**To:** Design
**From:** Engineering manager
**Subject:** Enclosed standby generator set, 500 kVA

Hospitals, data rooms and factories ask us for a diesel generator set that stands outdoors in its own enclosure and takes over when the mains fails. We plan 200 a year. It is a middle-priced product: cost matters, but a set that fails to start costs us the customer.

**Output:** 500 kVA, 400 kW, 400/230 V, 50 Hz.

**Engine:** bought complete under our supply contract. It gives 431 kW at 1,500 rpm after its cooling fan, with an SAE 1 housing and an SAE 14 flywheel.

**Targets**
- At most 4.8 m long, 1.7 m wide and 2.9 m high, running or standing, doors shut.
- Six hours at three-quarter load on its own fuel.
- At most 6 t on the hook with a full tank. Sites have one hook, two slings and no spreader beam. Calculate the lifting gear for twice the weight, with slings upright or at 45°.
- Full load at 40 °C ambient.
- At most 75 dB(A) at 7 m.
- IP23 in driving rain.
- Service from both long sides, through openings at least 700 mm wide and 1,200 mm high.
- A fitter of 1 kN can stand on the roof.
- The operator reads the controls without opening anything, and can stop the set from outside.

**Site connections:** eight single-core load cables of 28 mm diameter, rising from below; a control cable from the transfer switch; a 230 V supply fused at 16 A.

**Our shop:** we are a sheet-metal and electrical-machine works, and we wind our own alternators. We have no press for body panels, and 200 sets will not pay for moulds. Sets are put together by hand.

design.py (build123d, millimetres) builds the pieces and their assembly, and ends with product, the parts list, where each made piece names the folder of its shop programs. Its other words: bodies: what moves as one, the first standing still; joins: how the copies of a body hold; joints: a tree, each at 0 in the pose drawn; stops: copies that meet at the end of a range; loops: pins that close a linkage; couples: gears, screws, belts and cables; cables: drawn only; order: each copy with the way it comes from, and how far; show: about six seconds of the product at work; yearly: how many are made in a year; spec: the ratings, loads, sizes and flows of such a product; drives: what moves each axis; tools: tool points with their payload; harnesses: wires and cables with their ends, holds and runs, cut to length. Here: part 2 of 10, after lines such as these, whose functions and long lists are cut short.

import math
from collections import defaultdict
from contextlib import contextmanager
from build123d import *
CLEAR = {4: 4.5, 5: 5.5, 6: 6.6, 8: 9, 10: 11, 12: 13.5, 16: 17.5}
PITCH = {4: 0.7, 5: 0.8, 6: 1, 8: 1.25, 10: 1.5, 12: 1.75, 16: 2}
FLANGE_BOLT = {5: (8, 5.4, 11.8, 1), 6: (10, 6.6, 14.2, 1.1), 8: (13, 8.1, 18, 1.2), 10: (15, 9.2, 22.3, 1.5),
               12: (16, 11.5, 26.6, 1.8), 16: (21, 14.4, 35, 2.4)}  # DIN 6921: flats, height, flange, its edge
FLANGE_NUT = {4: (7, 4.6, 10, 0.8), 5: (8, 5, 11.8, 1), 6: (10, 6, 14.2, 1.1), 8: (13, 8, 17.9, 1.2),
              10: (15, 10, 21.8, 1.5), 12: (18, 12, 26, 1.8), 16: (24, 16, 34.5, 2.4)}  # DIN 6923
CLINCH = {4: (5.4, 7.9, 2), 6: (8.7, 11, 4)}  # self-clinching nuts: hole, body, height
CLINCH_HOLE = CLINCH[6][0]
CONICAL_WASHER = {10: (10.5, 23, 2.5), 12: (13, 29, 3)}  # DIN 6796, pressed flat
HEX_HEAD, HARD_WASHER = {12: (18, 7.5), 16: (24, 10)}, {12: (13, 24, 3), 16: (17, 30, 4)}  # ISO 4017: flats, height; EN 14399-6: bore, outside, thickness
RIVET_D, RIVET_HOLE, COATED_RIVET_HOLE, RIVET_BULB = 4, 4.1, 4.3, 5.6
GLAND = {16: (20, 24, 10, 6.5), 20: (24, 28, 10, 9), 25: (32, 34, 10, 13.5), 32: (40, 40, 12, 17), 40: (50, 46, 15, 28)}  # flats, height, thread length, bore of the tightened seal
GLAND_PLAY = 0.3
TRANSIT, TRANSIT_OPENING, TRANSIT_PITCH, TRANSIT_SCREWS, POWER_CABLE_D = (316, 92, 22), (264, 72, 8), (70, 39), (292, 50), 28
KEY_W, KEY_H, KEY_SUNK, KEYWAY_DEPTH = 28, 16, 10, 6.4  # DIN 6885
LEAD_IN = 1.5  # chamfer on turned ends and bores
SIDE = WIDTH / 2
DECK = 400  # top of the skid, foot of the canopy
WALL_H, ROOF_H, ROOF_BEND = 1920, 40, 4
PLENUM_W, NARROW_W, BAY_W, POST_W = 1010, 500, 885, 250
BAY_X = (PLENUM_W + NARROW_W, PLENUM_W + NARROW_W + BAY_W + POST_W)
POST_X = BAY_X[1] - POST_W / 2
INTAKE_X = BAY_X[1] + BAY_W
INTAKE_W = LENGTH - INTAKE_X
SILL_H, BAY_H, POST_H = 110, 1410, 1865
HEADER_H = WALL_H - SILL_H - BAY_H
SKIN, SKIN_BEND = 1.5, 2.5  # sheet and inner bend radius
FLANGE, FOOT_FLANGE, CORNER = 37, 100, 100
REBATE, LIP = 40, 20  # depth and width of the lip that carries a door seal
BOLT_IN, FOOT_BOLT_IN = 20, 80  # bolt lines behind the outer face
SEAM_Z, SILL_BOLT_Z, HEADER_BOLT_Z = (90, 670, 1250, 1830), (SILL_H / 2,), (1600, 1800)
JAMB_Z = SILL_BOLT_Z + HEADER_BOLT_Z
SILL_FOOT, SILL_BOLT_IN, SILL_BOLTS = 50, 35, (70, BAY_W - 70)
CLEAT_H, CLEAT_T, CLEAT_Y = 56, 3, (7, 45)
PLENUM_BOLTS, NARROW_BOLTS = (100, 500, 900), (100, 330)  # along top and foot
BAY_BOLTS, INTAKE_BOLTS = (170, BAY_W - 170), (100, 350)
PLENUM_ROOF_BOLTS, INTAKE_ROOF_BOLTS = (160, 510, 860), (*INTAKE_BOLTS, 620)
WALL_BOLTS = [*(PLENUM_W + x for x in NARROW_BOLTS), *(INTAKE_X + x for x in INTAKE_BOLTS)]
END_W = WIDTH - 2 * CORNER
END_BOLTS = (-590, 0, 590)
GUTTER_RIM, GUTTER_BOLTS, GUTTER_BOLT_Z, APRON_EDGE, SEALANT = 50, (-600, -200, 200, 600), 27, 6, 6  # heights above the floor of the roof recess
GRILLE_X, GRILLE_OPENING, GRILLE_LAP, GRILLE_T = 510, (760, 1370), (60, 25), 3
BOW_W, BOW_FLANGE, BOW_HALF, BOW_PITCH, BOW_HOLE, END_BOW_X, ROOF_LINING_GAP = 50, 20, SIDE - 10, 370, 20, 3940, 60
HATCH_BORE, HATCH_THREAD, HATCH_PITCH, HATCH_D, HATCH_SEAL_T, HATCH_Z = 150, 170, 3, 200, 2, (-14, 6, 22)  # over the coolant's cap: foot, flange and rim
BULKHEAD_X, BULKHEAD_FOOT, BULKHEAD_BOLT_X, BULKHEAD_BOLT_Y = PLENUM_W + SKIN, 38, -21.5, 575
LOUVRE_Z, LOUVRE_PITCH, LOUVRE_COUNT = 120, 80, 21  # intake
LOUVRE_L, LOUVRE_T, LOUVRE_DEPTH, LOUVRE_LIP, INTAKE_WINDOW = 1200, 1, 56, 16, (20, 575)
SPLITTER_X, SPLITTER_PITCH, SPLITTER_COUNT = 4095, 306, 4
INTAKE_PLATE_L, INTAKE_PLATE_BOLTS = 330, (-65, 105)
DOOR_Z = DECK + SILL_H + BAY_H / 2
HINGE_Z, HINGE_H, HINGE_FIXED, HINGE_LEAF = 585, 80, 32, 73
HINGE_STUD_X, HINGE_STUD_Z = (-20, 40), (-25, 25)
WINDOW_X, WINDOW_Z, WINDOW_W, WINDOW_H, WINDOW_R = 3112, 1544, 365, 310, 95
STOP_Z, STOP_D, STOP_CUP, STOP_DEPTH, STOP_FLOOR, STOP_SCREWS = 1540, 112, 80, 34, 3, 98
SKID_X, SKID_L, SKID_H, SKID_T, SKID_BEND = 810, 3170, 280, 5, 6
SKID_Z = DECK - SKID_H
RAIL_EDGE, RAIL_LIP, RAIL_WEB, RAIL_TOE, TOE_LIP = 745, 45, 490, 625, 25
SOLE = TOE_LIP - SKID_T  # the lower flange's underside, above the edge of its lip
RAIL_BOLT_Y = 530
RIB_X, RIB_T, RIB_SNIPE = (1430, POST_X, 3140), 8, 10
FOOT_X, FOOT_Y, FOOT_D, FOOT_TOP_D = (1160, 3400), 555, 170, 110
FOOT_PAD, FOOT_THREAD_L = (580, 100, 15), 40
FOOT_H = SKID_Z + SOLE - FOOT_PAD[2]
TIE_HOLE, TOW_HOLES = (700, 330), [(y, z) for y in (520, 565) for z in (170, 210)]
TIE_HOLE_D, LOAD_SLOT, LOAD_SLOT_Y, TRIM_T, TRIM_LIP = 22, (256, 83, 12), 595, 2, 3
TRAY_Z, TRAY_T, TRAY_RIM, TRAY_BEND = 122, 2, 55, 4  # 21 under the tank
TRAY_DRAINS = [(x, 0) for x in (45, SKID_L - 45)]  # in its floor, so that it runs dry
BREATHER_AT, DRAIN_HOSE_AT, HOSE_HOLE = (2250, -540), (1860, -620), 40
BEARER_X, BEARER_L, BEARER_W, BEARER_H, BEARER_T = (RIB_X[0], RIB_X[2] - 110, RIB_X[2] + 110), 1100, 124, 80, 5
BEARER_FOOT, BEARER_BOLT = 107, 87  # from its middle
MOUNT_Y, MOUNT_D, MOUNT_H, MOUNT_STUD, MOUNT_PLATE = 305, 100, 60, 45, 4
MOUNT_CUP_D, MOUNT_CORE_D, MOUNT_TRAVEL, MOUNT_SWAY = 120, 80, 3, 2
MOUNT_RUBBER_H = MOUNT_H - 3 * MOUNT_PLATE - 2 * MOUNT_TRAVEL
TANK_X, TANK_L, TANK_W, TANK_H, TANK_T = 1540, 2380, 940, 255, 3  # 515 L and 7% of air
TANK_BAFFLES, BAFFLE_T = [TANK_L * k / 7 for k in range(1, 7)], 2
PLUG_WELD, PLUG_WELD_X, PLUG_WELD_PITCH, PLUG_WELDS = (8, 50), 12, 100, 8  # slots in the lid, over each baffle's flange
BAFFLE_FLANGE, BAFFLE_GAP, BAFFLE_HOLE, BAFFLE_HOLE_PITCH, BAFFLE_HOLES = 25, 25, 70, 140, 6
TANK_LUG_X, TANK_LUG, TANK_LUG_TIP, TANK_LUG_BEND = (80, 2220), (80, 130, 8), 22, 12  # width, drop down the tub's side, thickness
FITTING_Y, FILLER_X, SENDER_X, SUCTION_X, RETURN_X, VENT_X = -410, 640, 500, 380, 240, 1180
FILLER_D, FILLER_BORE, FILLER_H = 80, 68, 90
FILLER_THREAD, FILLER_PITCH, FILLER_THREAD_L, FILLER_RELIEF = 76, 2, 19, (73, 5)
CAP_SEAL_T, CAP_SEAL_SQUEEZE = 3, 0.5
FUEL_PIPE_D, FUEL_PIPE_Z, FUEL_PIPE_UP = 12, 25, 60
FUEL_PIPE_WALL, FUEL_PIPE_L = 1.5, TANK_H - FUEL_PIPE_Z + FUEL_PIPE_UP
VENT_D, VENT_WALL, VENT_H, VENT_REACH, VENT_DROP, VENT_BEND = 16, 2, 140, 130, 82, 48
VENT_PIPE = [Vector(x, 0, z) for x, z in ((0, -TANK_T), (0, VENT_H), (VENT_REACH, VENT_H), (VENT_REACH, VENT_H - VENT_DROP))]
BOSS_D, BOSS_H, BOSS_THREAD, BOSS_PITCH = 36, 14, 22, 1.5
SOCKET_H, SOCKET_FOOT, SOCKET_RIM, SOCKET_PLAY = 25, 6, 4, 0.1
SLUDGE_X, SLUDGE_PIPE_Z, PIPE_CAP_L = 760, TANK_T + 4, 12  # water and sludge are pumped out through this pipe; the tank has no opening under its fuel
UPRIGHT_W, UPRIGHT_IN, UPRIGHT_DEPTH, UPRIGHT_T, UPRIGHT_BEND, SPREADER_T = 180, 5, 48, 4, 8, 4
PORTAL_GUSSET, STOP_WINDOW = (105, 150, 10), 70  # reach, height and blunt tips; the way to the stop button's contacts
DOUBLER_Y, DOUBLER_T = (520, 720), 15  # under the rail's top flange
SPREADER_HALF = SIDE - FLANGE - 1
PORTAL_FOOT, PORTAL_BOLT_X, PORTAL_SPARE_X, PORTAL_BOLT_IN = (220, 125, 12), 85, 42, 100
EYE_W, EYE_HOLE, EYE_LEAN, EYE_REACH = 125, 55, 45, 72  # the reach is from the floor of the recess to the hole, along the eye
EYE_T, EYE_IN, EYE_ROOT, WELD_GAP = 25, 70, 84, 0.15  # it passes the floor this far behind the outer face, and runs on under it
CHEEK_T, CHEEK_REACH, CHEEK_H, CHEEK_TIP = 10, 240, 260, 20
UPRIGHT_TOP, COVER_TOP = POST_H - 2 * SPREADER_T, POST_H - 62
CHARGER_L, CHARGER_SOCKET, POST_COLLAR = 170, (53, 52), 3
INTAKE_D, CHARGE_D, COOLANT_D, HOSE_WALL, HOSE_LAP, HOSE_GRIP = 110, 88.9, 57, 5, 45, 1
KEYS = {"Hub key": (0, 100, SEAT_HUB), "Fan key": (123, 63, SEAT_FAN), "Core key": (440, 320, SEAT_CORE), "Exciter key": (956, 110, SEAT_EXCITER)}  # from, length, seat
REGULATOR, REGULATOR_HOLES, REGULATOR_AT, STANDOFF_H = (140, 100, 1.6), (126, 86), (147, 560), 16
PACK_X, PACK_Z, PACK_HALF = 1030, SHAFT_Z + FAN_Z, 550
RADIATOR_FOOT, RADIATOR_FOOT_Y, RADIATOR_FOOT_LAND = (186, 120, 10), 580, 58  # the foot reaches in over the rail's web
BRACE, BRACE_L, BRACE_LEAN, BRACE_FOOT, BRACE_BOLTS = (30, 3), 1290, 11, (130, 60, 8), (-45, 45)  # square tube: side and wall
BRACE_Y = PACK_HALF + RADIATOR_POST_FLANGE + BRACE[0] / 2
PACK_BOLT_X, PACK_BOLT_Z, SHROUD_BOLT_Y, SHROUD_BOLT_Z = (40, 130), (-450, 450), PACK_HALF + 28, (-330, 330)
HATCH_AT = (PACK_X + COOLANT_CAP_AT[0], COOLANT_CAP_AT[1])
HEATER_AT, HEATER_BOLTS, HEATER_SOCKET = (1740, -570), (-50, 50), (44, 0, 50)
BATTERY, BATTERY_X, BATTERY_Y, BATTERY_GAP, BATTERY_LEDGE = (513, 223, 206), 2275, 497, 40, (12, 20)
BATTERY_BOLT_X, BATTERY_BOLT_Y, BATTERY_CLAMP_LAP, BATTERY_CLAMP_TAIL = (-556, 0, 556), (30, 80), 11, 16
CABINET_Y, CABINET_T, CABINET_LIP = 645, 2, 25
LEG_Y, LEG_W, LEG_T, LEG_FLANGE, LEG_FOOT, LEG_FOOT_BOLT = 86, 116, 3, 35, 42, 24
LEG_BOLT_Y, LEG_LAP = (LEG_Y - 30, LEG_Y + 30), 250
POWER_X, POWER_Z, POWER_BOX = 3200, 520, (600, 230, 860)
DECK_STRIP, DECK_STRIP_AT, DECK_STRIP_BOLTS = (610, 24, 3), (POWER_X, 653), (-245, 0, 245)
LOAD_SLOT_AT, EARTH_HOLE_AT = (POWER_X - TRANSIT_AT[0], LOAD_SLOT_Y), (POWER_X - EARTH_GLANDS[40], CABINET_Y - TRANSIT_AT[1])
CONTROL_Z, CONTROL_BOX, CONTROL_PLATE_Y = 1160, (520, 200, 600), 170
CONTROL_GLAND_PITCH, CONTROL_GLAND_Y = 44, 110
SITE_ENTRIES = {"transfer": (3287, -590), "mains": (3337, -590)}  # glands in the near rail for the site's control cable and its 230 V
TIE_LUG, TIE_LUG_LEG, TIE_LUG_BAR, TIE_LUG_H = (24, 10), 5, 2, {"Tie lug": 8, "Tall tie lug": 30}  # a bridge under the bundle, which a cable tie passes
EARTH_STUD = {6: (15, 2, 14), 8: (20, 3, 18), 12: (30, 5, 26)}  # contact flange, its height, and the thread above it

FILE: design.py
# The cables that enter the control cabinet, gland by gland from the left: kind, diameter, gland, the first of the terminals X on whose lower sides its cores land,
# and each core's net, colour and amps. The terminals count from the left; bridges join 27 and 28, 33 to 35, and the transformers' returns 20, 22 and 24.
FIELD_CABLES = {
    "stop": ("4x1.5 cable", 8, 20, 1, [("STOP FEED", "brown", 3.5), ("RUN PERMIT", "black", 3.5), ("STOP FEED", "grey", 0.1), ("STOP SIGNAL", "white", 0.1)]),
    "engine": ("3x2.5 cable", 8.5, 20, 5, [("ENGINE SUPPLY", "red", 8), ("RUN", "white", 0.1), ("0V", "black", 8)]),
    "CAN": ("2x0.5 screened twisted pair cable", 5.6, 16, 8, [("CAN H", "yellow", 0.1), ("CAN L", "green", 0.1), ("CAN SCREEN", "screen", 0)]),
    "sender": ("2x0.75 screened cable", 6.1, 16, 11, [("LEVEL", "white", 0.1), ("LEVEL RETURN", "brown", 0.1), ("0V", "screen", 0)]),
    "feed": ("3x6 cable", 11.8, 25, 14, [("BATTERY FUSED", "red", 12), ("0V", "black", 12), ("CRANK", "white", 3)]),
    "breaker": ("8x2.5 cable", 13, 25, 17, [("TRIP", "red", 2), ("0V", "black", 2), ("CT L1", "brown", 4.5), ("CT RETURN", "white", 4.5), ("CT L2", "orange", 4.5),
                                            ("CT RETURN", "violet", 4.5), ("CT L3", "grey", 4.5), ("CT RETURN", "pink", 4.5)]),
    "heater": ("3x2.5 cable", 8.5, 20, 25, [("HEATER L", "brown", 6.5), ("AUX N", "blue", 6.5), ("PE", "green-yellow", 0)]),
    "sensing": ("4x1.5 600 V cable", 8, 20, 29, [("SENSE U", "brown", 0.1), ("SENSE V", "black", 0.1), ("SENSE W", "grey", 0.1), ("SENSE N", "blue", 0.1)]),
    "transfer": ("4x1.5 cable", 8, 20, 36, [("REMOTE START", "brown", 0.1), ("0V", "black", 0.2), ("READY", "grey", 0.1), ("ALARM", "white", 0.1)]),
    "mains": ("3x2.5 cable", 8.5, 20, 40, [("MAINS L", "brown", 7.5), ("MAINS N", "blue", 7.5), ("PE", "green-yellow", 0)]),
}
CONTROL_GLANDS = {name: (k - (len(FIELD_CABLES) - 1) / 2) * CONTROL_GLAND_PITCH for k, name in enumerate(FIELD_CABLES)}
# Inside the cabinet: net, wire, amps, and the poles that it joins in turn; two wires that share a clamp share a twin ferrule. A device's poles count
# from the left, odd ones above and even ones below. A relay's coil is 1 and 5, its common 4, its make contact 6, its break contact 2. P1 to P4 are the controller's plugs.
MAINS_WIRES = [
    ("MAINS L", "2.5 mm2 brown", 7.5, "X.40 Q1.2"), ("MAINS N", "2.5 mm2 blue", 7.5, "X.41 Q1.4"), ("AUX L", "2.5 mm2 brown", 7.5, "Q1.1 F1.1 F2.1"),
    ("AUX N", "2.5 mm2 blue", 6.5, "X.26 Q1.3"), ("AUX N", "2.5 mm2 blue", 1, "Q1.3 G1.4"), ("CHARGER L", "1.5 mm2 brown", 1, "F1.2 G1.6"), ("HEATER L", "2.5 mm2 brown", 6.5, "F2.2 X.25"),
    ("PE", "2.5 mm2 green-yellow", 0, "cabinet.1 X.42 X.27 door.1"), ("PE", "2.5 mm2 green-yellow", 0, "X.28 G1.2"), ("PE>CT RETURN", "2.5 mm2 green-yellow", 0, "X.28 X.22"),
    ("CT L1", "2.5 mm2 brown", 4.5, "X.19 P3.1"), ("CT L2", "2.5 mm2 orange", 4.5, "X.21 P3.2"), ("CT L3", "2.5 mm2 grey", 4.5, "X.23 P3.3"), ("CT RETURN", "2.5 mm2 white", 4.5, "X.24 P3.4"),
    ("SENSE U", "1 mm2 600 V brown", 0.1, "X.29 P4.1"), ("SENSE V", "1 mm2 600 V black", 0.1, "X.30 P4.3"),
    ("SENSE W", "1 mm2 600 V grey", 0.1, "X.31 P4.5"), ("SENSE N", "1 mm2 600 V blue", 0.1, "X.32 P4.7"),
]
CONTROL_WIRES = [
    ("BATTERY FUSED", "6 mm2 red", 12, "X.14 F3.2"), ("+24V", "2.5 mm2 red", 5, "G1.5 F3.1"), ("+24V", "2.5 mm2 red", 12, "F3.1 F4.1 F5.1 F6.1"),
    ("CONTROLLER SUPPLY", "1 mm2 red", 1, "F4.2 P1.2"), ("STOP FEED", "1.5 mm2 red", 3.5, "X.1 F5.2 X.3"), ("RELAY FEED", "2.5 mm2 red", 8, "F6.2 K1.4"),
    ("RELAY FEED", "2.5 mm2 red", 2, "K1.4 K2.4 K5.4"), ("RUN PERMIT", "1.5 mm2 orange", 3.5, "K5.5 X.2 K3.4 K4.4"), ("ENGINE SUPPLY", "2.5 mm2 grey", 8, "K1.6 X.5"),
    ("TRIP", "2.5 mm2 grey", 2, "K5.2 K2.6 X.17"), ("RUN", "1.5 mm2 grey", 0.1, "K3.6 X.6"), ("CRANK", "1.5 mm2 grey", 3, "K4.6 X.16"),
    ("0V", "2.5 mm2 black", 12, "X.15 X.33"), ("0V", "2.5 mm2 black", 5, "X.33 G1.3"), ("0V", "2.5 mm2 black", 8, "X.34 X.7"), ("0V", "2.5 mm2 black", 2, "X.34 X.18"),
    ("0V", "1 mm2 black", 0.5, "P1.1 X.35 K1.1 K2.1 K3.1 K4.1 K5.1 X.37 X.13"),
    *((f"COIL K{k}", "1 mm2 violet", 0.1, f"P1.{k + 2} K{k}.5") for k in range(1, 5)), ("READY", "1 mm2 violet", 0.1, "P1.7 X.38"), ("ALARM", "1 mm2 violet", 0.1, "P1.8 X.39"),
    ("STOP SIGNAL", "1 mm2 white", 0.1, "X.4 P2.1"), ("REMOTE START", "1 mm2 white", 0.1, "X.36 P2.2"),
    ("LEVEL", "1 mm2 white", 0.1, "X.11 P2.4"), ("LEVEL RETURN", "1 mm2 brown", 0.1, "X.12 P2.5"),
]
CONTROLLER_PLUGS = {"P1": (8, -45, 1), "P2": (9, 35, 1), "P3": (4, -40, -1), "P4": (7, 30, -1)}  # poles, place, upper or lower header; 400 V takes every other pole
DUCT_LANES, DOOR_LOOM_D = {"mains": 158, "24 V": 130}, 13  # the mains and measuring wires lie on the ducts' floors, the 24 V wires in front of them
LOOM_WALL_TIES, LOOM_DOOR_TIES, LOOM_TIE_Y, PLUG_TIE = {"mains": 200, "24 V": 370}, {"mains": (130, 100), "24 V": (130, 530)}, 50, (60, 220)


# ================================================================ features
# A sketch across X is drawn in (y, z), across Y in (x, z), across Z in (x, y).
PLANES = {"X": Plane.YZ, "Y": Plane.XZ, "Z": Plane.XY}
RIGHT, FAR, UP = Vector(1, 0, 0), Vector(0, 1, 0), Vector(0, 0, 1)
LEFT, NEAR, DOWN = -RIGHT, -FAR, -UP
WAYS = {"X": RIGHT, "Y": FAR, "Z": UP}
CUT = Mode.SUBTRACT
BOTH = (-1, 1)
CENTRE = [(0, 0)]


def polar(radius, angle):
    return radius * math.cos(math.radians(angle)), radius * math.sin(math.radians(angle))


def bolt_circle(d, count, start=None, centre=(0, 0)):
    """Evenly spaced places, astride the centre lines unless a start angle is given."""
    first = 180 / count if start is None else start
    return [(centre[0] + u, centre[1] + v) for u, v in (polar(d / 2, first + 360 * k / count) for k in range(count))]


def grid(pitch, count=(2, 2), centre=(0, 0)):
    return [(centre[0] + (i - (count[0] - 1) / 2) * pitch[0], centre[1] + (k - (count[1] - 1) / 2) * pitch[1])
            for i in range(count[0]) for k in range(count[1])]


def rounded_path(points, radii, closed):
    """Lines through the points, with an arc of the given radius at each corner."""
    corners = []
    for k, (here, radius) in enumerate(zip(points, radii)):
        if not radius:
            corners.append((here,))
            continue
        back, ahead = (points[k - 1] - here).normalized(), (points[(k + 1) % len(points)] - here).normalized()
        half = math.acos(back.dot(ahead)) / 2
        crown = here + (back + ahead).normalized() * (radius / math.sin(half) - radius)
        corners.append((here + back * radius / math.tan(half), crown, here + ahead * radius / math.tan(half)))
    edges = []
    for corner, following in zip(corners, corners[1:] + [corners[0] if closed else corners[-1]]):
        if len(corner) == 3:
            edges.append(Edge.make_three_point_arc(*corner))
        if (following[0] - corner[-1]).length > 1e-6:
            edges.append(Edge.make_line(corner[-1], following[0]))
    return Wire(edges)


def outline(points):
    """A sketch with corners (u, v) or (u, v, radius)."""
    return Face(rounded_path([Vector(*p[:2]) for p in points], [p[2] if len(p) > 2 else 0 for p in points], True))


def symmetric(half):
    """The corners of one half, followed by their mirror image."""
    return [*half, *((-p[0], *p[1:]) for p in reversed(half))]


def rect(w, h, radius=0):
    return outline([(u * w / 2, v * h / 2, radius) for u, v in ((-1, -1), (1, -1), (1, 1), (-1, 1))])


def disc(d, bore=0):
    return Face(Wire.make_circle(d / 2), [Wire.make_circle(bore / 2)] if bore else [])


def hexagon(flats):
    return outline(bolt_circle(flats / math.cos(math.radians(30)), 6, 0))


def sector(inner, outer, middle, span):
    """A part of a ring, span degrees wide."""
    arcs = [[polar(r, middle + k * span / 2) for k in (-1, 0, 1)] for r in (inner, outer)]
    return Face(Wire([*(Edge.make_three_point_arc(*arc) for arc in arcs), *(Edge.make_line(arcs[0][k], arcs[1][k]) for k in (0, 2))]))


def pattern(sketch, places):
    return [Pos(*place) * sketch for place in places]


def around(sketch, count, start=0):
    return [Rot(0, 0, start + 360 * k / count) * sketch for k in range(count)]


def pierced(sketch, holes):
    return Face(sketch.outer_wire(), [hole.outer_wire() for hole in holes])


def pad(axis, sketches, start, end, mode=Mode.ADD):
    """Extrudes one sketch or several along an axis, from start to end."""
    place = Pos(WAYS[axis] * start) * PLANES[axis].location
    faces = [place * sketch for sketch in (sketches if isinstance(sketches, list) else [sketches])]
    extrude(faces, amount=abs(end - start), dir=WAYS[axis] * math.copysign(1, end - start), mode=mode)


def pocket(axis, sketches, start, end):
    pad(axis, sketches, start, end, CUT)


def boss(axis, places, d, start, end):
    pad(axis, pattern(disc(d), places), start, end)


def drill(axis, places, d, start, end):
    pocket(axis, pattern(disc(d), places), start, end)


def blind_thread(axis, places, d, start, end):
    """A thread from start to end, with its core drilled three pitches deeper."""
    drill(axis, places, d, start, end)
    drill(axis, places, round(d - PITCH[d], 1), end, end + math.copysign(3 * PITCH[d], end - start))


def block(x, y, z, radius=0, mode=Mode.ADD):
    """A box between pairs of coordinates, with its upright edges rounded."""
    pad("Z", Pos(sum(x) / 2, sum(y) / 2) * rect(abs(x[1] - x[0]), abs(y[1] - y[0]), radius), *z, mode)


def turn(axis, profile, centre=(0, 0, 0), mode=Mode.ADD):
    """Revolves a profile of (length along the axis, diameter) or (length, diameter, corner radius)."""
    way = WAYS[axis]
    plane = Plane(centre, x_dir=way, z_dir=UP if axis != "Z" else FAR)
    revolve(plane.location * outline([(p[0], p[1] / 2, *p[2:]) for p in profile]), Axis(centre, way), mode=mode)


def folded_section(line, t, radius):
    """The section of a folded sheet: its metal lies left of the line, and each corner is a bend."""
    points = [Vector(*p) for p in line]
    ways = [(b - a).normalized() for a, b in zip(points, points[1:])]
    face, back = [], []
    for point, before, after in zip(points, [ways[0], *ways], [*ways, ways[-1]]):
        behind = point + UP.cross(before + after) * t / (1 + before.dot(after))
        bend = before.cross(after).Z
        radii = (0, 0) if abs(bend) < 1e-9 else (radius + t, radius) if bend > 0 else (radius, radius + t)
        face.append((point.X, point.Y, radii[0]))
        back.append((behind.X, behind.Y, radii[1]))
    return outline(face + back[::-1])


def fold(axis, line, start, end, t=SKIN, radius=None):
    """Sheet folded about an axis. Two folds that share a face make a tray with open corners."""
    pad(axis, folded_section(line, t, radius or (SKIN_BEND if t == SKIN else t)), start, end)


def pipe(points, d, bore=0, bend=0, mode=Mode.ADD):
    """Sweeps a round section along straights and bends."""
    points = [Vector(p) for p in points]
    path = rounded_path(points, [0, *[bend] * (len(points) - 2), 0], False)
    sweep(Plane(points[0], z_dir=points[1] - points[0]).location * disc(d, bore), path, mode=mode)


def tube(d, bore, length):
    with BuildPart() as piece:
        pad("Z", disc(d, bore), 0, length)
    return piece.part


def mirrored(part):
    with BuildPart() as piece:
        mirror(part, about=Plane.XZ)
    return piece.part


# ================================================================ standard parts
def flanged_hexagon(flats, height, flange, edge):
    pad("Z", hexagon(flats), 0, height)
    boss("Z", CENTRE, flange, 0, edge)


def make_flange_bolt(d, length):
    with BuildPart() as bolt:
        flanged_hexagon(*FLANGE_BOLT[d])
        boss("Z", CENTRE, d, -length, 0)
    return bolt.part


def make_flange_nut(d):
    with BuildPart() as nut:
        flanged_hexagon(*FLANGE_NUT[d])
        drill("Z", CENTRE, d, 0, FLANGE_NUT[d][1])
    return nut.part


def make_cap_screw(d, length):
    with BuildPart() as screw:  # ISO 4762
        boss("Z", CENTRE, 1.5 * d + 1, 0, d)
        boss("Z", CENTRE, d, -length, 0)
        pocket("Z", hexagon(d - 1), 0.45 * d, d)
    return screw.part


def make_pan_screw(d, length):
    with BuildPart() as screw:  # ISO 7045
        turn("Z", [(-length, 0), (-length, d), (0, d), (0, 2 * d), (0.775 * d, 2 * d, 0.4 * d), (0.775 * d, 0)])
        pocket("Z", around(rect(d, 0.2 * d), 4)[:2], 0.4 * d, d)
    return screw.part


def make_clinch_nut(d):
    hole, body, height = CLINCH[d]
    with BuildPart() as nut:
        turn("Z", [(-0.9, d), (-0.9, hole), (0, hole), (0, body), (height, body), (height, d)])
    return nut.part


def make_conical_washer(d):
    bore, outside, t = CONICAL_WASHER[d]
    return tube(outside, bore, t)


def make_coupling_bolt(d, length):
    flats, height = HEX_HEAD[d]
    with BuildPart() as bolt:
        pad("Z", hexagon(flats), 0, height)
        boss("Z", CENTRE, d, -length, 0)
    return bolt.part


def make_hard_washer(d):
    bore, outside, t = HARD_WASHER[d]
    return tube(outside, bore, t)


def make_standoff():
    with BuildPart() as standoff:
        pad("Z", hexagon(7), 0, STANDOFF_H)
        drill("Z", CENTRE, 4, 0, STANDOFF_H)
    return standoff.part


def make_blind_rivet(grip):
    with BuildPart() as rivet:  # as set
        turn("Z", [(-grip - 3, 2), (-grip - 3, RIVET_D), (-grip - 2, RIVET_BULB), (-grip, RIVET_BULB), (-grip, RIVET_D), (0, RIVET_D), (0, 8), (0.5, 8), (1.3, 4), (1.3, 2)])
    return rivet.part


def make_gland(thread):
    flats, height, length, cable = GLAND[thread]
    with BuildPart() as gland:
        turn("Z", [(-length, 0), (-length, thread), (height, thread, thread / 8), (height, 0)])
        pad("Z", hexagon(flats), 0, 0.15 * height)
        pad("Z", hexagon(flats), 0.35 * height, 0.75 * height)
        drill("Z", CENTRE, cable, -length, height)
    return gland.part


def make_gland_nut(thread):
    with BuildPart() as nut:
        pad("Z", hexagon(GLAND[thread][0]), 0, 6)
        drill("Z", CENTRE, thread, 0, 6)
    return nut.part


def make_cable_transit():
    """A split frame whose eight rubber inserts seal and grip the cores."""
    width, height, depth = TRANSIT
    cores = grid(TRANSIT_PITCH, (4, 2))
    with BuildPart() as transit:
        pad("Z", rect(width, height, 10), 0, depth - 4)
        pad("Z", pattern(rect(44, 36, 4), cores), 0, depth)
        drill("Z", cores, POWER_CABLE_D, 0, depth)
        drill("Z", grid(TRANSIT_SCREWS), 6, 0, 14)
    return transit.part


def tie_bridge(height):
    """Its bar runs along x, under the bundle."""
    length, width = TIE_LUG
    with BuildPart() as bridge:
        pad("Y", outline(symmetric([(length / 2, 0), (length / 2, height, TIE_LUG_BAR)])), -width / 2, width / 2)
        block((TIE_LUG_LEG - length / 2, length / 2 - TIE_LUG_LEG), (-width, width), (0, height - TIE_LUG_BAR), mode=CUT)
    return bridge.part


def make_earth_stud(d):
    flange, height, length = EARTH_STUD[d]
    with BuildPart() as stud:
        turn("Z", [(0, 0), (0, flange), (height, flange), (height, d), (height + length, d), (height + length, 0)])
    return stud.part


def terminal_post(d):
    """A unit's own stud: its collar, the room for a ring terminal, and its nut."""
    nut = POST_COLLAR + 0.4 * d
    with BuildPart() as post:
        boss("Z", CENTRE, 2 * d, 0, POST_COLLAR)
        boss("Z", CENTRE, d, 0, nut + d)
        pad("Z", hexagon(FLANGE_NUT[d][0]), nut, nut + 0.8 * d)
    return post.part


def transit_cutout(axis, centre, start, end):
    pocket(axis, Pos(*centre) * rect(*TRANSIT_OPENING), start, end)
    drill(axis, grid(TRANSIT_SCREWS, centre=centre), CLEAR[6], start, end)


def make_hose_clamp(stub, wall=HOSE_WALL):
    d = stub + 2 * wall - HOSE_GRIP
    with BuildPart() as clamp:
        pad("Z", disc(d + 2, d), -7, 7)
        block((d / 2 + 0.3, d / 2 + 10), (-12, 12), (-6, 6))
    return clamp.part


def make_key(name):
    with BuildPart() as key:
        pad("Z", rect(KEYS[name][1], KEY_W, KEY_W / 2), 0, KEY_H)
    return key.part


# ================================================================ skid and tank
def rail_holes(side):
    """The bolt holes in a rail's top flange, by thread: x in the product, and distance from the middle."""
    cabinet_x, (width, _, _) = (POWER_X, POWER_BOX) if side > 0 else (WINDOW_X, CONTROL_BOX)
    walls = [PLENUM_BOLTS[-1], *WALL_BOLTS]
    sills = [(bay + x, SIDE - SILL_BOLT_IN) for bay in BAY_X for x in SILL_BOLTS]
    legs = [(cabinet_x + s * (width / 2 + LEG_FOOT_BOLT), CABINET_Y - y) for s in BOTH for y in LEG_BOLT_Y]
    batteries = [(BATTERY_X + x, BATTERY_Y + y) for x in BATTERY_BOLT_X for y in BATTERY_BOLT_Y]
    heater = [(HEATER_AT[0] + x, -HEATER_AT[1]) for x in HEATER_BOLTS]
    return {8: [*((x, SIDE - FOOT_BOLT_IN) for x in walls), *sills, (BULKHEAD_X + BULKHEAD_BOLT_X, BULKHEAD_BOLT_Y), *legs, *(batteries if side > 0 else heater)],
            10: [*((TANK_X + x, RAIL_BOLT_Y) for x in TANK_LUG_X), *((PACK_X + x, RADIATOR_FOOT_Y) for x in PACK_BOLT_X), *((RIB_X[0] + x, BRACE_Y) for x in BRACE_BOLTS)],
            12: [(x + s * BEARER_BOLT, RAIL_BOLT_Y) for x in BEARER_X for s in BOTH],
            16: [(POST_X + s * PORTAL_BOLT_X, SIDE - PORTAL_BOLT_IN) for s in BOTH]}


def rail(side):
    """A channel that opens outward, with both its edges turned down. Origin: the skid's left end, its middle plane and its underside."""
    line = [(RAIL_EDGE, SKID_H - RAIL_LIP), (RAIL_EDGE, SKID_H), (RAIL_WEB, SKID_H), (RAIL_WEB, SOLE), (RAIL_TOE - SKID_T, SOLE), (RAIL_TOE - SKID_T, 0)]
    top = (SKID_H - SKID_T, SKID_H)
    with BuildPart() as piece:
        fold("X", [(side * y, z) for y, z in line[::side]], SKID_T, SKID_L - SKID_T, SKID_T, SKID_BEND)
        for thread, places in rail_holes(side).items():
            drill("Z", [(x - SKID_X, side * y) for x, y in places], CLEAR[thread], *top)
        drill("Z", [(x - SKID_X, side * FOOT_Y) for x in FOOT_X], CLEAR[16], SOLE, TOE_LIP)
        if side > 0:
            pocket("Z", Pos(LOAD_SLOT_AT[0] - SKID_X, LOAD_SLOT_Y) * rect(*LOAD_SLOT), *top)
            drill("Z", [(EARTH_HOLE_AT[0] - SKID_X, EARTH_HOLE_AT[1])], HOSE_HOLE, *top)
        else:
            drill("Z", [(x - SKID_X, y) for x, y in (BREATHER_AT, DRAIN_HOSE_AT)], HOSE_HOLE, *top)
            drill("Z", [(x - SKID_X, y) for x, y in SITE_ENTRIES.values()], 20 + GLAND_PLAY, *top)  # gland hole M20
    return piece.part


def make_near_rail():
    return rail(-1)


DECK_STRIP_HOLES = [(DECK_STRIP_AT[0] + x - SKID_X, DECK_STRIP_AT[1]) for x in DECK_STRIP_BOLTS]


def make_far_rail():
    with BuildPart() as piece:
        add(rail(1))
        drill("Z", DECK_STRIP_HOLES, 6, SKID_H - SKID_T, SKID_H)
    return piece.part


def make_deck_strip():
    """Lies on the deck in front of the breaker cabinet, beside the cable slot under it."""
    with BuildPart() as strip:
        pad("Z", rect(*DECK_STRIP[:2], 3), 0, DECK_STRIP[2])
        drill("Z", [(x, 0) for x in DECK_STRIP_BOLTS], CLEAR[6], 0, DECK_STRIP[2])
    return strip.part


def make_skid_end():
    with BuildPart() as plate:
        pad("X", outline(symmetric([(RAIL_TOE, 0), (RAIL_TOE, TOE_LIP), (RAIL_EDGE, SKID_H - RAIL_LIP), (RAIL_EDGE, SKID_H, SKID_BEND + SKID_T)])), 0, SKID_T)
        drill("X", [(s * TIE_HOLE[0], TIE_HOLE[1] - SKID_Z) for s in BOTH], TIE_HOLE_D, 0, SKID_T)
        drill("X", [(s * y, z - SKID_Z) for s in BOTH for y, z in TOW_HOLES], CLEAR[12], 0, SKID_T)
    return plate.part


def make_skid_rib():
    web, toe, lip, top = RAIL_WEB + SKID_T, RAIL_TOE - SKID_T - SKID_BEND, RAIL_EDGE - SKID_T, SKID_H - SKID_T
    with BuildPart() as rib:
        pad("X", outline([(web + RIB_SNIPE, TOE_LIP), (toe, TOE_LIP), (lip, SKID_H - RAIL_LIP), (lip, top - RIB_SNIPE), (lip - RIB_SNIPE, top),
                          (web + RIB_SNIPE, top), (web, top - RIB_SNIPE), (web, TOE_LIP + RIB_SNIPE)]), -RIB_T / 2, RIB_T / 2)
    return rib.part


def make_portal_rib():
    top = SKID_H - SKID_T
    with BuildPart() as rib:
        add(make_skid_rib())
        block((-RIB_T, RIB_T), DOUBLER_Y, (top - DOUBLER_T, top), mode=CUT)
    return rib.part


def make_portal_doubler():
    """Leads the pull of the portal's bolts into the rib between them."""
    half = PORTAL_FOOT[0] / 2 + 5
    with BuildPart() as doubler:
        block((-half, half), DOUBLER_Y, (-DOUBLER_T, 0), 10)
        drill("Z", [(s * PORTAL_BOLT_X, SIDE - PORTAL_BOLT_IN) for s in BOTH], CLEAR[16], -DOUBLER_T, 0)
    return doubler.part


def make_drip_tray():
    with BuildPart() as tray:  # its rims are seam-welded to the rails' webs
        fold("X", symmetric([(-RAIL_WEB, TRAY_RIM), (-RAIL_WEB, 0)]), SKID_T, SKID_L - SKID_T, TRAY_T, TRAY_BEND)
        drill("Z", TRAY_DRAINS, BOSS_THREAD + 2, 0, TRAY_T)
    return tray.part


def make_foot_pad():
    length, width, t = FOOT_PAD
    with BuildPart() as plate:
        pad("Z", rect(length, width, t), 0, t)
        drill("Z", CENTRE, CLEAR[16], 0, t)
    return plate.part


def make_foot():
    with BuildPart() as foot:
        turn("Z", [(0, 0), (0, FOOT_D, 3), (16, FOOT_D, 4), (20, FOOT_D - 12), (FOOT_H, FOOT_TOP_D, 5), (FOOT_H, 0)])
        drill("Z", CENTRE, 16, FOOT_H - FOOT_THREAD_L, FOOT_H)
    return foot.part


def make_hose_grommet():
    lip, barb = HOSE_HOLE + 10, HOSE_HOLE + 3
    with BuildPart() as grommet:
        turn("Z", [(3, 26, 1), (3, lip, 1), (0, lip), (0, HOSE_HOLE), (-SKID_T, HOSE_HOLE), (-SKID_T, barb), (-SKID_T - 4, HOSE_HOLE - 3), (-SKID_T - 4, 26, 1)])
    return grommet.part


def make_slot_grommet():
    def edge(out):
        return rect(LOAD_SLOT[0] + 2 * out, LOAD_SLOT[1] + 2 * out, LOAD_SLOT[2] + out)

    with BuildPart() as grommet:
        for out, start, end in ((TRIM_LIP, 0, TRIM_T), (0, -SKID_T, 0), (TRIM_LIP / 2, -SKID_T - TRIM_T, -SKID_T)):
            pad("Z", pierced(edge(out), [edge(-TRIM_T)]), start, end)
    return grommet.part


def make_bearer():
    half = BEARER_W / 2
    with BuildPart() as bearer:
        fold("Y", symmetric([(BEARER_FOOT, BEARER_T), (half, BEARER_T), (half, BEARER_H)]), -BEARER_L / 2, BEARER_L / 2, BEARER_T, SKID_BEND)
        drill("Z", grid((2 * BEARER_BOLT, 2 * RAIL_BOLT_Y)), CLEAR[12], 0, BEARER_T)
        drill("Z", [(0, s * MOUNT_Y) for s in BOTH], CLEAR[16], BEARER_H - BEARER_T, BEARER_H)
    return bearer.part

def make_mount_cup():
    """Its rim is rolled over the core's plate, and is the stop in every direction."""
    rim, room, mouth = MOUNT_H - MOUNT_TRAVEL, MOUNT_CUP_D - 2 * MOUNT_PLATE, MOUNT_CORE_D + 2 * MOUNT_SWAY
    with BuildPart() as cup:
        turn("Z", [(0, 0), (0, MOUNT_CUP_D, 6), (rim, MOUNT_CUP_D, 6), (rim, mouth), (rim - MOUNT_PLATE, mouth), (rim - MOUNT_PLATE, room), (MOUNT_PLATE, room), (MOUNT_PLATE, 0)])
        boss("Z", CENTRE, 16, -MOUNT_STUD, 0)
    return cup.part


def make_mount_core():
    plate = MOUNT_PLATE + MOUNT_RUBBER_H
    with BuildPart() as core:
        boss("Z", CENTRE, MOUNT_CUP_D - 2 * (MOUNT_PLATE + MOUNT_SWAY), plate, plate + MOUNT_PLATE)
        boss("Z", CENTRE, MOUNT_CORE_D, plate, MOUNT_H)
        boss("Z", CENTRE, 16, MOUNT_H, MOUNT_H + MOUNT_STUD)
    return core.part


def make_mount_rubber():
    return tube(MOUNT_D, 0, MOUNT_RUBBER_H)


def make_tank_tub():
    with BuildPart() as tub:
        fold("X", symmetric([(-TANK_W / 2, TANK_H - TANK_T), (-TANK_W / 2, 0)]), TANK_T, TANK_L - TANK_T, TANK_T)
    return tub.part


def make_tank_end():
    with BuildPart() as end:
        pad("X", outline(symmetric([(TANK_W / 2, 0, 2 * TANK_T), (TANK_W / 2, TANK_H - TANK_T)])), 0, TANK_T)
    return end.part


def make_tank_baffle():
    height, half = TANK_H - 2 * TANK_T, TANK_W / 2 - BAFFLE_GAP  # fuel and air pass at both edges
    with BuildPart() as baffle:
        fold("Y", [(BAFFLE_FLANGE, height), (0, height), (0, 0), (BAFFLE_FLANGE, 0)], -half, half, BAFFLE_T)
        drill("X", grid((BAFFLE_HOLE_PITCH, 0), (BAFFLE_HOLES, 1), (0, height / 2)), BAFFLE_HOLE, 0, BAFFLE_T)
    return baffle.part


def make_tank_lid():
    with BuildPart() as lid:
        block((0, TANK_L), (-TANK_W / 2, TANK_W / 2), (0, TANK_T))
        drill("Z", [(FILLER_X, FITTING_Y)], FILLER_BORE, 0, TANK_T)
        drill("Z", [(SENDER_X, FITTING_Y)], BOSS_THREAD + 2, 0, TANK_T)
        drill("Z", [(x, FITTING_Y) for x in (SUCTION_X, RETURN_X, SLUDGE_X)], FUEL_PIPE_D + 0.2, 0, TANK_T)
        drill("Z", [(VENT_X, FITTING_Y)], VENT_D + 0.2, 0, TANK_T)
        plugs = [place for x in TANK_BAFFLES for place in grid((0, PLUG_WELD_PITCH), (1, PLUG_WELDS), (x + PLUG_WELD_X, 0))]
        pocket("Z", pattern(rect(*PLUG_WELD, PLUG_WELD[0] / 2), plugs), 0, TANK_T)
    return lid.part


def make_tank_lug():
    """An angle welded down the tub's side, so that the lid's seam carries no weight. Origin: its bolt, on the rail."""
    (width, drop, t), wall = TANK_LUG, TANK_W / 2 - RAIL_BOLT_Y
    with BuildPart() as lug:
        fold("X", [(TANK_LUG_TIP, t), (wall, t), (wall, -drop)], -width / 2, width / 2, t, TANK_LUG_BEND)
        drill("Z", CENTRE, CLEAR[10], 0, t)
    return lug.part


def make_filler_neck():
    (relief_d, relief_w), thread = FILLER_RELIEF, FILLER_H - FILLER_THREAD_L
    with BuildPart() as neck:
        turn("Z", [(0, FILLER_BORE), (0, FILLER_D), (thread - relief_w, FILLER_D), (thread - relief_w, relief_d), (thread, relief_d), (thread, FILLER_THREAD),
                   (FILLER_H - LEAD_IN, FILLER_THREAD), (FILLER_H, FILLER_THREAD - 2 * LEAD_IN), (FILLER_H, FILLER_BORE)])
    return neck.part


def make_fuel_pipe():
    return tube(FUEL_PIPE_D, FUEL_PIPE_D - 2 * FUEL_PIPE_WALL, FUEL_PIPE_L)


def make_vent_pipe():
    with BuildPart() as vent:
        pipe(VENT_PIPE, VENT_D, VENT_D - 2 * VENT_WALL, VENT_BEND)
    return vent.part


def make_weld_boss():
    with BuildPart() as socket:
        pad("Z", disc(BOSS_D), 0, BOSS_H)
        chamfer(socket.edges().sort_by(Axis.Z)[-1], LEAD_IN)
        drill("Z", CENTRE, BOSS_THREAD, 0, BOSS_H)
    return socket.part


def pipe_socket(d):
    with BuildPart() as socket:  # tapered, so that its top welds to the thin pipe
        turn("Z", [(0, 0), (0, BOSS_D), (SOCKET_FOOT, BOSS_D), (SOCKET_H, d + 2 * SOCKET_RIM), (SOCKET_H, 0)])
        drill("Z", CENTRE, d + SOCKET_PLAY, 0, SOCKET_H)
    return socket.part


def make_pipe_socket():
    return pipe_socket(FUEL_PIPE_D)


def make_vent_socket():
    return pipe_socket(VENT_D)


def make_drain_plug():
    with BuildPart() as plug:
        flanged_hexagon(19, 12, 28, 4)
        boss("Z", CENTRE, BOSS_THREAD, -12, 0)
    return plug.part


def make_pipe_cap():
    with BuildPart() as cap:
        pad("Z", hexagon(22), -PIPE_CAP_L, 2)
        pad("Z", hexagon(19), 2, 12)
        drill("Z", CENTRE, FUEL_PIPE_D, -PIPE_CAP_L, 0)
    return cap.part


SENDER_H = 40


def make_level_sender():
    with BuildPart() as sender:
        flanged_hexagon(30, 16, 38, 4)
        boss("Z", CENTRE, 24, 16, SENDER_H)
        boss("Z", CENTRE, BOSS_THREAD, -12, 0)
        boss("Z", CENTRE, 16, 5 - TANK_H, -12)
    return sender.part


def make_filler_cap():
    with BuildPart() as cap:
        turn("Z", [(0, 0), (0, FILLER_THREAD), (-20, FILLER_THREAD), (-20, 92), (10, 92, 5), (10, 0)])
        block((-35, 35), (-6, 6), (10, 24), 5)
    return cap.part


def make_filler_cap_seal():
    with BuildPart() as seal:
        pad("Z", disc(FILLER_THREAD, FILLER_BORE - 6), -CAP_SEAL_T, 0)
    return seal.part


# ================================================================ lifting portal
# x from the middle of the post, y inward from the canopy's outer face, z from the deck
def make_portal_upright():
    half = UPRIGHT_W / 2
    with BuildPart() as upright:
        fold("Z", symmetric([(-half, UPRIGHT_DEPTH), (-half, UPRIGHT_IN)]), PORTAL_FOOT[2], UPRIGHT_TOP, UPRIGHT_T, UPRIGHT_BEND)
        drill("Y", [(0, STOP_Z - DECK)], STOP_D + 4, UPRIGHT_IN, UPRIGHT_IN + UPRIGHT_T)
    return upright.part


def make_portal_cover():
    """Closes the upright to a box; the gusset and the cheeks are welded into its slots."""
    half, low, through = UPRIGHT_W / 2, PORTAL_FOOT[2], (UPRIGHT_DEPTH, UPRIGHT_DEPTH + UPRIGHT_T)
    with BuildPart() as cover:
        block((-half, half), through, (low, COVER_TOP))
        pocket("Y", pattern(rect(CHEEK_T + 2 * WELD_GAP, 2 * (CHEEK_H + 2), 2), grid((EYE_W + CHEEK_T, 0), (2, 1), (0, POST_H))), *through)
        pocket("Y", Pos(0, low) * rect(RIB_T + 2 * WELD_GAP, 1.6 * PORTAL_GUSSET[1], 2), *through)
        drill("Y", [(0, STOP_Z - DECK)], STOP_WINDOW, *through)
    return cover.part


def make_portal_foot():
    width, depth, t = PORTAL_FOOT
    with BuildPart() as foot:
        block((-width / 2, width / 2), (3, depth), (0, t), 4)
        drill("Z", [(s * PORTAL_BOLT_X, PORTAL_BOLT_IN) for s in BOTH], CLEAR[16], 0, t)
        drill("Z", [(s * PORTAL_SPARE_X, PORTAL_BOLT_IN) for s in BOTH], CLEAR[12], 0, t)
    return foot.part


def make_portal_gusset():
    reach, height, tip = PORTAL_GUSSET
    with BuildPart() as gusset:
        pad("X", outline([(0, 0), (reach, 0), (reach, tip), (tip, height), (0, height)]), -RIB_T / 2, RIB_T / 2)
    return gusset.part


def make_post_cleat():
    """Welded to the upright's side, it reaches the post's flange. Origin: at the height of the sill's bolt."""
    root, face, half = UPRIGHT_W / 2, POST_W / 2 - SKIN, CLEAT_H / 2
    with BuildPart() as cleat:
        fold("Y", [(root, -half), (face, -half), (face, half), (root, half)], *CLEAT_Y, CLEAT_T)
        drill("X", [(BOLT_IN, 0)], CLEAR[8], face - CLEAT_T, face)
    return cleat.part


def make_portal_cheek():
    """Two of these hold the eye by its edges. They tie the upright's web to its cover, and lead the slings' inward pull into the spreader."""
    web, top = UPRIGHT_IN + UPRIGHT_T, POST_H - SPREADER_T
    with BuildPart() as cheek:
        pad("X", outline([(web, POST_H - CHEEK_H), (UPRIGHT_DEPTH + CHEEK_TIP, POST_H - CHEEK_H), (CHEEK_REACH, top - CHEEK_TIP), (CHEEK_REACH, top),
                          (UPRIGHT_DEPTH, top), (FLANGE, UPRIGHT_TOP), (web, UPRIGHT_TOP)]), -CHEEK_T / 2, CHEEK_T / 2)
    return cheek.part


def make_lifting_eye():
    """A flat plate that leans inward along the sling. Origin: the hole, on the outer face."""
    half = EYE_W / 2
    with BuildPart() as eye:
        pad("Z", outline(symmetric([(half, -EYE_REACH - EYE_ROOT), (half, half, half)])), -EYE_T, 0)
        drill("Z", CENTRE, EYE_HOLE, -EYE_T, 0)
    return eye.part


def make_spreader():
    """Takes the slings' inward pull, and is the gutter between the roofs: their aprons hang inside its rims, and its ends spill over the posts."""
    half, tongue = POST_W / 2 + SKIN + SPREADER_T, POST_W / 2 - SEALANT / 2
    lean = math.radians(EYE_LEAN)
    slot = (EYE_IN - SPREADER_T * math.tan(lean) - WELD_GAP, EYE_IN + EYE_T / math.cos(lean) + WELD_GAP)
    with BuildPart() as spreader:
        fold("Y", symmetric([(-half, GUTTER_RIM), (-half, -SPREADER_T)]), -SPREADER_HALF, SPREADER_HALF, SPREADER_T)
        block((-tongue, tongue), (-SIDE, SIDE), (-SPREADER_T, 0))
        drill("X", [(y, GUTTER_BOLT_Z) for y in GUTTER_BOLTS], CLINCH_HOLE, -half, half)
        for s in BOTH:  # welded tight round each eye
            block((-EYE_W / 2 - WELD_GAP, EYE_W / 2 + WELD_GAP), [s * (SIDE - y) for y in slot], (-SPREADER_T, 0), mode=CUT)
    return spreader.part


def make_corner_sealant():
    """Down the joint of apron and header, and along the edge of the gutter's end."""
    inner, outer, top = FLANGE + 1.5 * SEALANT, FLANGE - SEALANT, WALL_H - POST_H + SEALANT
    with BuildPart() as bead:
        pad("X", outline([(BEND, 0), (inner, 0), (inner, top), (outer, top), (outer, SEALANT), (BEND, SEALANT)]), -SEALANT / 2, SEALANT / 2)
    return bead.part


# ================================================================ canopy
# Wall pieces: x from the left edge, y inward from the outer face, z from the lower edge
BEND = SKIN_BEND + SKIN  # outer radius: flanges stop this far short of a corner


def wall_tray(width, height, top=FLANGE, bottom=FOOT_FLANGE):  # the corners are welded shut and ground before coating
    fold("Z", [(0, FLANGE), (0, 0), (width, 0), (width, FLANGE)], BEND if bottom else 0, height - BEND)
    fold("X", [(top, height), (0, height), (0, 0), *([(bottom, 0)] if bottom else [])], BEND, width - BEND)


def jamb_lip(x, way):
    """The lip for a door seal on the upright flange at x, reaching into the opening."""
    fold("Z", [(x, BEND), (x, REBATE), (x + way * LIP, REBATE)][::way], SILL_H, SILL_H + BAY_H)


def corner_return(x, way):
    """The flange at x runs on round the canopy's corner, and turns in for the end wall."""
    fold("Z", [(x, BEND), (x, CORNER), (x - way * FLANGE, CORNER)][::way], BEND, WALL_H - BEND)
    drill("Y", [(x - way * BOLT_IN, z) for z in SEAM_Z], CLEAR[8], CORNER - SKIN, CORNER)


def seam_holes(x, heights):
    drill("X", [(BOLT_IN, z) for z in heights], CLEAR[8], x - SKIN, x + SKIN)


def foot_holes(places, z=0):
    drill("Z", [(x, FOOT_BOLT_IN) for x in places], CLEAR[8], z - SKIN, z + SKIN)


def eave_holes(places, z=WALL_H):
    drill("Z", [(x, BOLT_IN) for x in places], CLEAR[6], z - SKIN, z)


def hinge_holes(x, middle):
    drill("Y", [(x, middle + s * HINGE_Z + z) for s in BOTH for z in HINGE_STUD_Z], CLEAR[6], 0, SKIN)


def make_plenum_panel():
    with BuildPart() as panel:
        wall_tray(PLENUM_W, WALL_H)
        corner_return(0, -1)
        seam_holes(PLENUM_W, SEAM_Z)
        foot_holes(PLENUM_BOLTS)
        eave_holes(PLENUM_ROOF_BOLTS)
    return panel.part


def make_narrow_panel():
    with BuildPart() as panel:
        wall_tray(NARROW_W, WALL_H)
        jamb_lip(NARROW_W, 1)
        seam_holes(0, SEAM_Z)
        seam_holes(NARROW_W, JAMB_Z)
        foot_holes(NARROW_BOLTS)
        eave_holes(NARROW_BOLTS)
        hinge_holes(NARROW_W + HINGE_STUD_X[0], DOOR_Z - DECK)
    return panel.part


def make_intake_panel():
    with BuildPart() as panel:
        wall_tray(INTAKE_W, WALL_H, top=FOOT_FLANGE)
        jamb_lip(0, -1)
        corner_return(INTAKE_W, 1)
        seam_holes(0, JAMB_Z)
        foot_holes(INTAKE_BOLTS)
        eave_holes(INTAKE_ROOF_BOLTS)
        for z in (0, WALL_H):
            foot_holes([SPLITTER_X - INTAKE_X + x for x in INTAKE_PLATE_BOLTS], z)
        hinge_holes(-HINGE_STUD_X[0], DOOR_Z - DECK)
    return panel.part


def make_far_plenum_panel():
    return mirrored(make_plenum_panel())


def make_far_narrow_panel():
    return mirrored(make_narrow_panel())


def make_far_intake_panel():
    return mirrored(make_intake_panel())


def make_far_post():
    with BuildPart() as post:
        wall_tray(POST_W, POST_H - SPREADER_T, bottom=0)
        for x, way in ((0, -1), (POST_W, 1)):
            jamb_lip(x, way)
            seam_holes(x, JAMB_Z)
    return post.part


def make_near_post():
    button = (POST_W / 2, STOP_Z - DECK)
    with BuildPart() as post:
        add(make_far_post())
        drill("Y", [button], STOP_CUP + 2, 0, SKIN)
        drill("Y", bolt_circle(STOP_SCREWS, 4, centre=button), CLEAR[4], 0, SKIN)
    return post.part


def make_sill():
    with BuildPart() as sill:
        wall_tray(BAY_W, SILL_H, bottom=SILL_FOOT)
        fold("X", [(REBATE, SILL_H + LIP), (REBATE, SILL_H), (BEND, SILL_H)], LIP + 1, BAY_W - LIP - 1)
        for x in (0, BAY_W):
            seam_holes(x, SILL_BOLT_Z)
        drill("Z", [(x, SILL_BOLT_IN) for x in SILL_BOLTS], CLEAR[8], 0, SKIN)
    return sill.part


def make_header():
    with BuildPart() as header:
        wall_tray(BAY_W, HEADER_H, bottom=FLANGE)
        fold("X", [(BEND, 0), (REBATE, 0), (REBATE, -LIP)], LIP + 1, BAY_W - LIP - 1)
        for x in (0, BAY_W):
            seam_holes(x, [z - SILL_H - BAY_H for z in HEADER_BOLT_Z])
        eave_holes(BAY_BOLTS, HEADER_H)
    return header.part


def make_end_wall():
    with BuildPart() as wall:
        wall_tray(END_W, WALL_H, bottom=FLANGE)
        for x in (0, END_W):
            seam_holes(x, SEAM_Z)
        eave_holes([END_W / 2 + y for y in END_BOLTS])
    return wall.part


def make_intake_wall():
    heights = (LOUVRE_Z + LOUVRE_LIP / 2, LOUVRE_Z + LOUVRE_COUNT * LOUVRE_PITCH - LOUVRE_LIP)
    with BuildPart() as wall:
        add(make_end_wall())
        window = rect(INTAKE_WINDOW[1] - INTAKE_WINDOW[0], heights[1] - heights[0], 10)
        pocket("Y", pattern(window, grid((sum(INTAKE_WINDOW), 0), (2, 1), (END_W / 2, sum(heights) / 2))), 0, SKIN)
    return wall.part


def make_louvre_blade():
    top = LOUVRE_LIP + LOUVRE_DEPTH
    with BuildPart() as blade:
        fold("X", [(LOUVRE_DEPTH, top + LOUVRE_LIP), (LOUVRE_DEPTH, top), (0, LOUVRE_LIP), (0, 0)], -LOUVRE_L / 2, LOUVRE_L / 2, LOUVRE_T)
    return blade.part


def roof_channel(length, bolts):
    """x from the canopy's end toward the recess, y from the middle, z from the top of the walls."""
    fold("X", symmetric([(SIDE - FLANGE, 0), (SIDE, 0), (SIDE, ROOF_H)]), 0, length, radius=ROOF_BEND)
    drill("Z", [(x, s * (SIDE - BOLT_IN)) for x in bolts for s in BOTH], CLINCH_HOLE, 0, SKIN)


def roof_end(line, web):
    """Welded into a roof's end. Its flanges lie between the eaves, which its two ears close."""
    inner, ear = SIDE - FLANGE - BEND, ROOF_H - 2 * SKIN - 0.2
    fold("Y", line, -inner, inner)
    block(web, (-inner - 2 * BEND, inner + 2 * BEND), (BEND + 1, ROOF_H - SKIN - BEND - 1))
    pad("X", pattern(rect(ear, ear, ROOF_BEND), [(s * (SIDE - ROOF_H / 2), ROOF_H / 2) for s in BOTH]), *web)


def make_roof_gable():
    with BuildPart() as gable:
        roof_end([(FLANGE, ROOF_H - SKIN), (0, ROOF_H - SKIN), (0, 0), (FLANGE, 0)], (0, SKIN))
        drill("Z", [(BOLT_IN, y) for y in END_BOLTS], CLINCH_HOLE, 0, SKIN)
    return gable.part


def make_roof_apron():
    """A wall of the recess that holds the lifting eyes."""
    with BuildPart() as apron:
        roof_end([(0, POST_H + APRON_EDGE - WALL_H), (0, ROOF_H - SKIN), (-FLANGE, ROOF_H - SKIN)], (-SKIN, 0))
        drill("X", [(y, POST_H + GUTTER_BOLT_Z - WALL_H) for y in GUTTER_BOLTS], CLEAR[6], -SKIN, 0)
    return apron.part


ENGINE_ROOF_BOLTS = [*PLENUM_ROOF_BOLTS, *(PLENUM_W + x for x in NARROW_BOLTS), *(BAY_X[0] + x for x in BAY_BOLTS)]
ALTERNATOR_ROOF_BOLTS = [*(BAY_X[1] + x for x in BAY_BOLTS), *(INTAKE_X + x for x in INTAKE_ROOF_BOLTS)]
GRILLE_BOW_X = [GRILLE_X + s * (GRILLE_OPENING[0] / 2 + BOW_FLANGE + BOW_W / 2) for s in BOTH]
GRILLE_BOLTS = [(x, y) for x in GRILLE_BOW_X for y in END_BOLTS]


def make_engine_roof():
    with BuildPart() as roof:
        roof_channel(POST_X - POST_W / 2, ENGINE_ROOF_BOLTS)
        pocket("Z", Pos(GRILLE_X, 0) * rect(*GRILLE_OPENING, 10), ROOF_H - SKIN, ROOF_H)
        drill("Z", GRILLE_BOLTS, CLINCH_HOLE, ROOF_H - SKIN, ROOF_H)
        drill("Z", [HATCH_AT], HATCH_THREAD + 1, ROOF_H - SKIN, ROOF_H)
    return roof.part
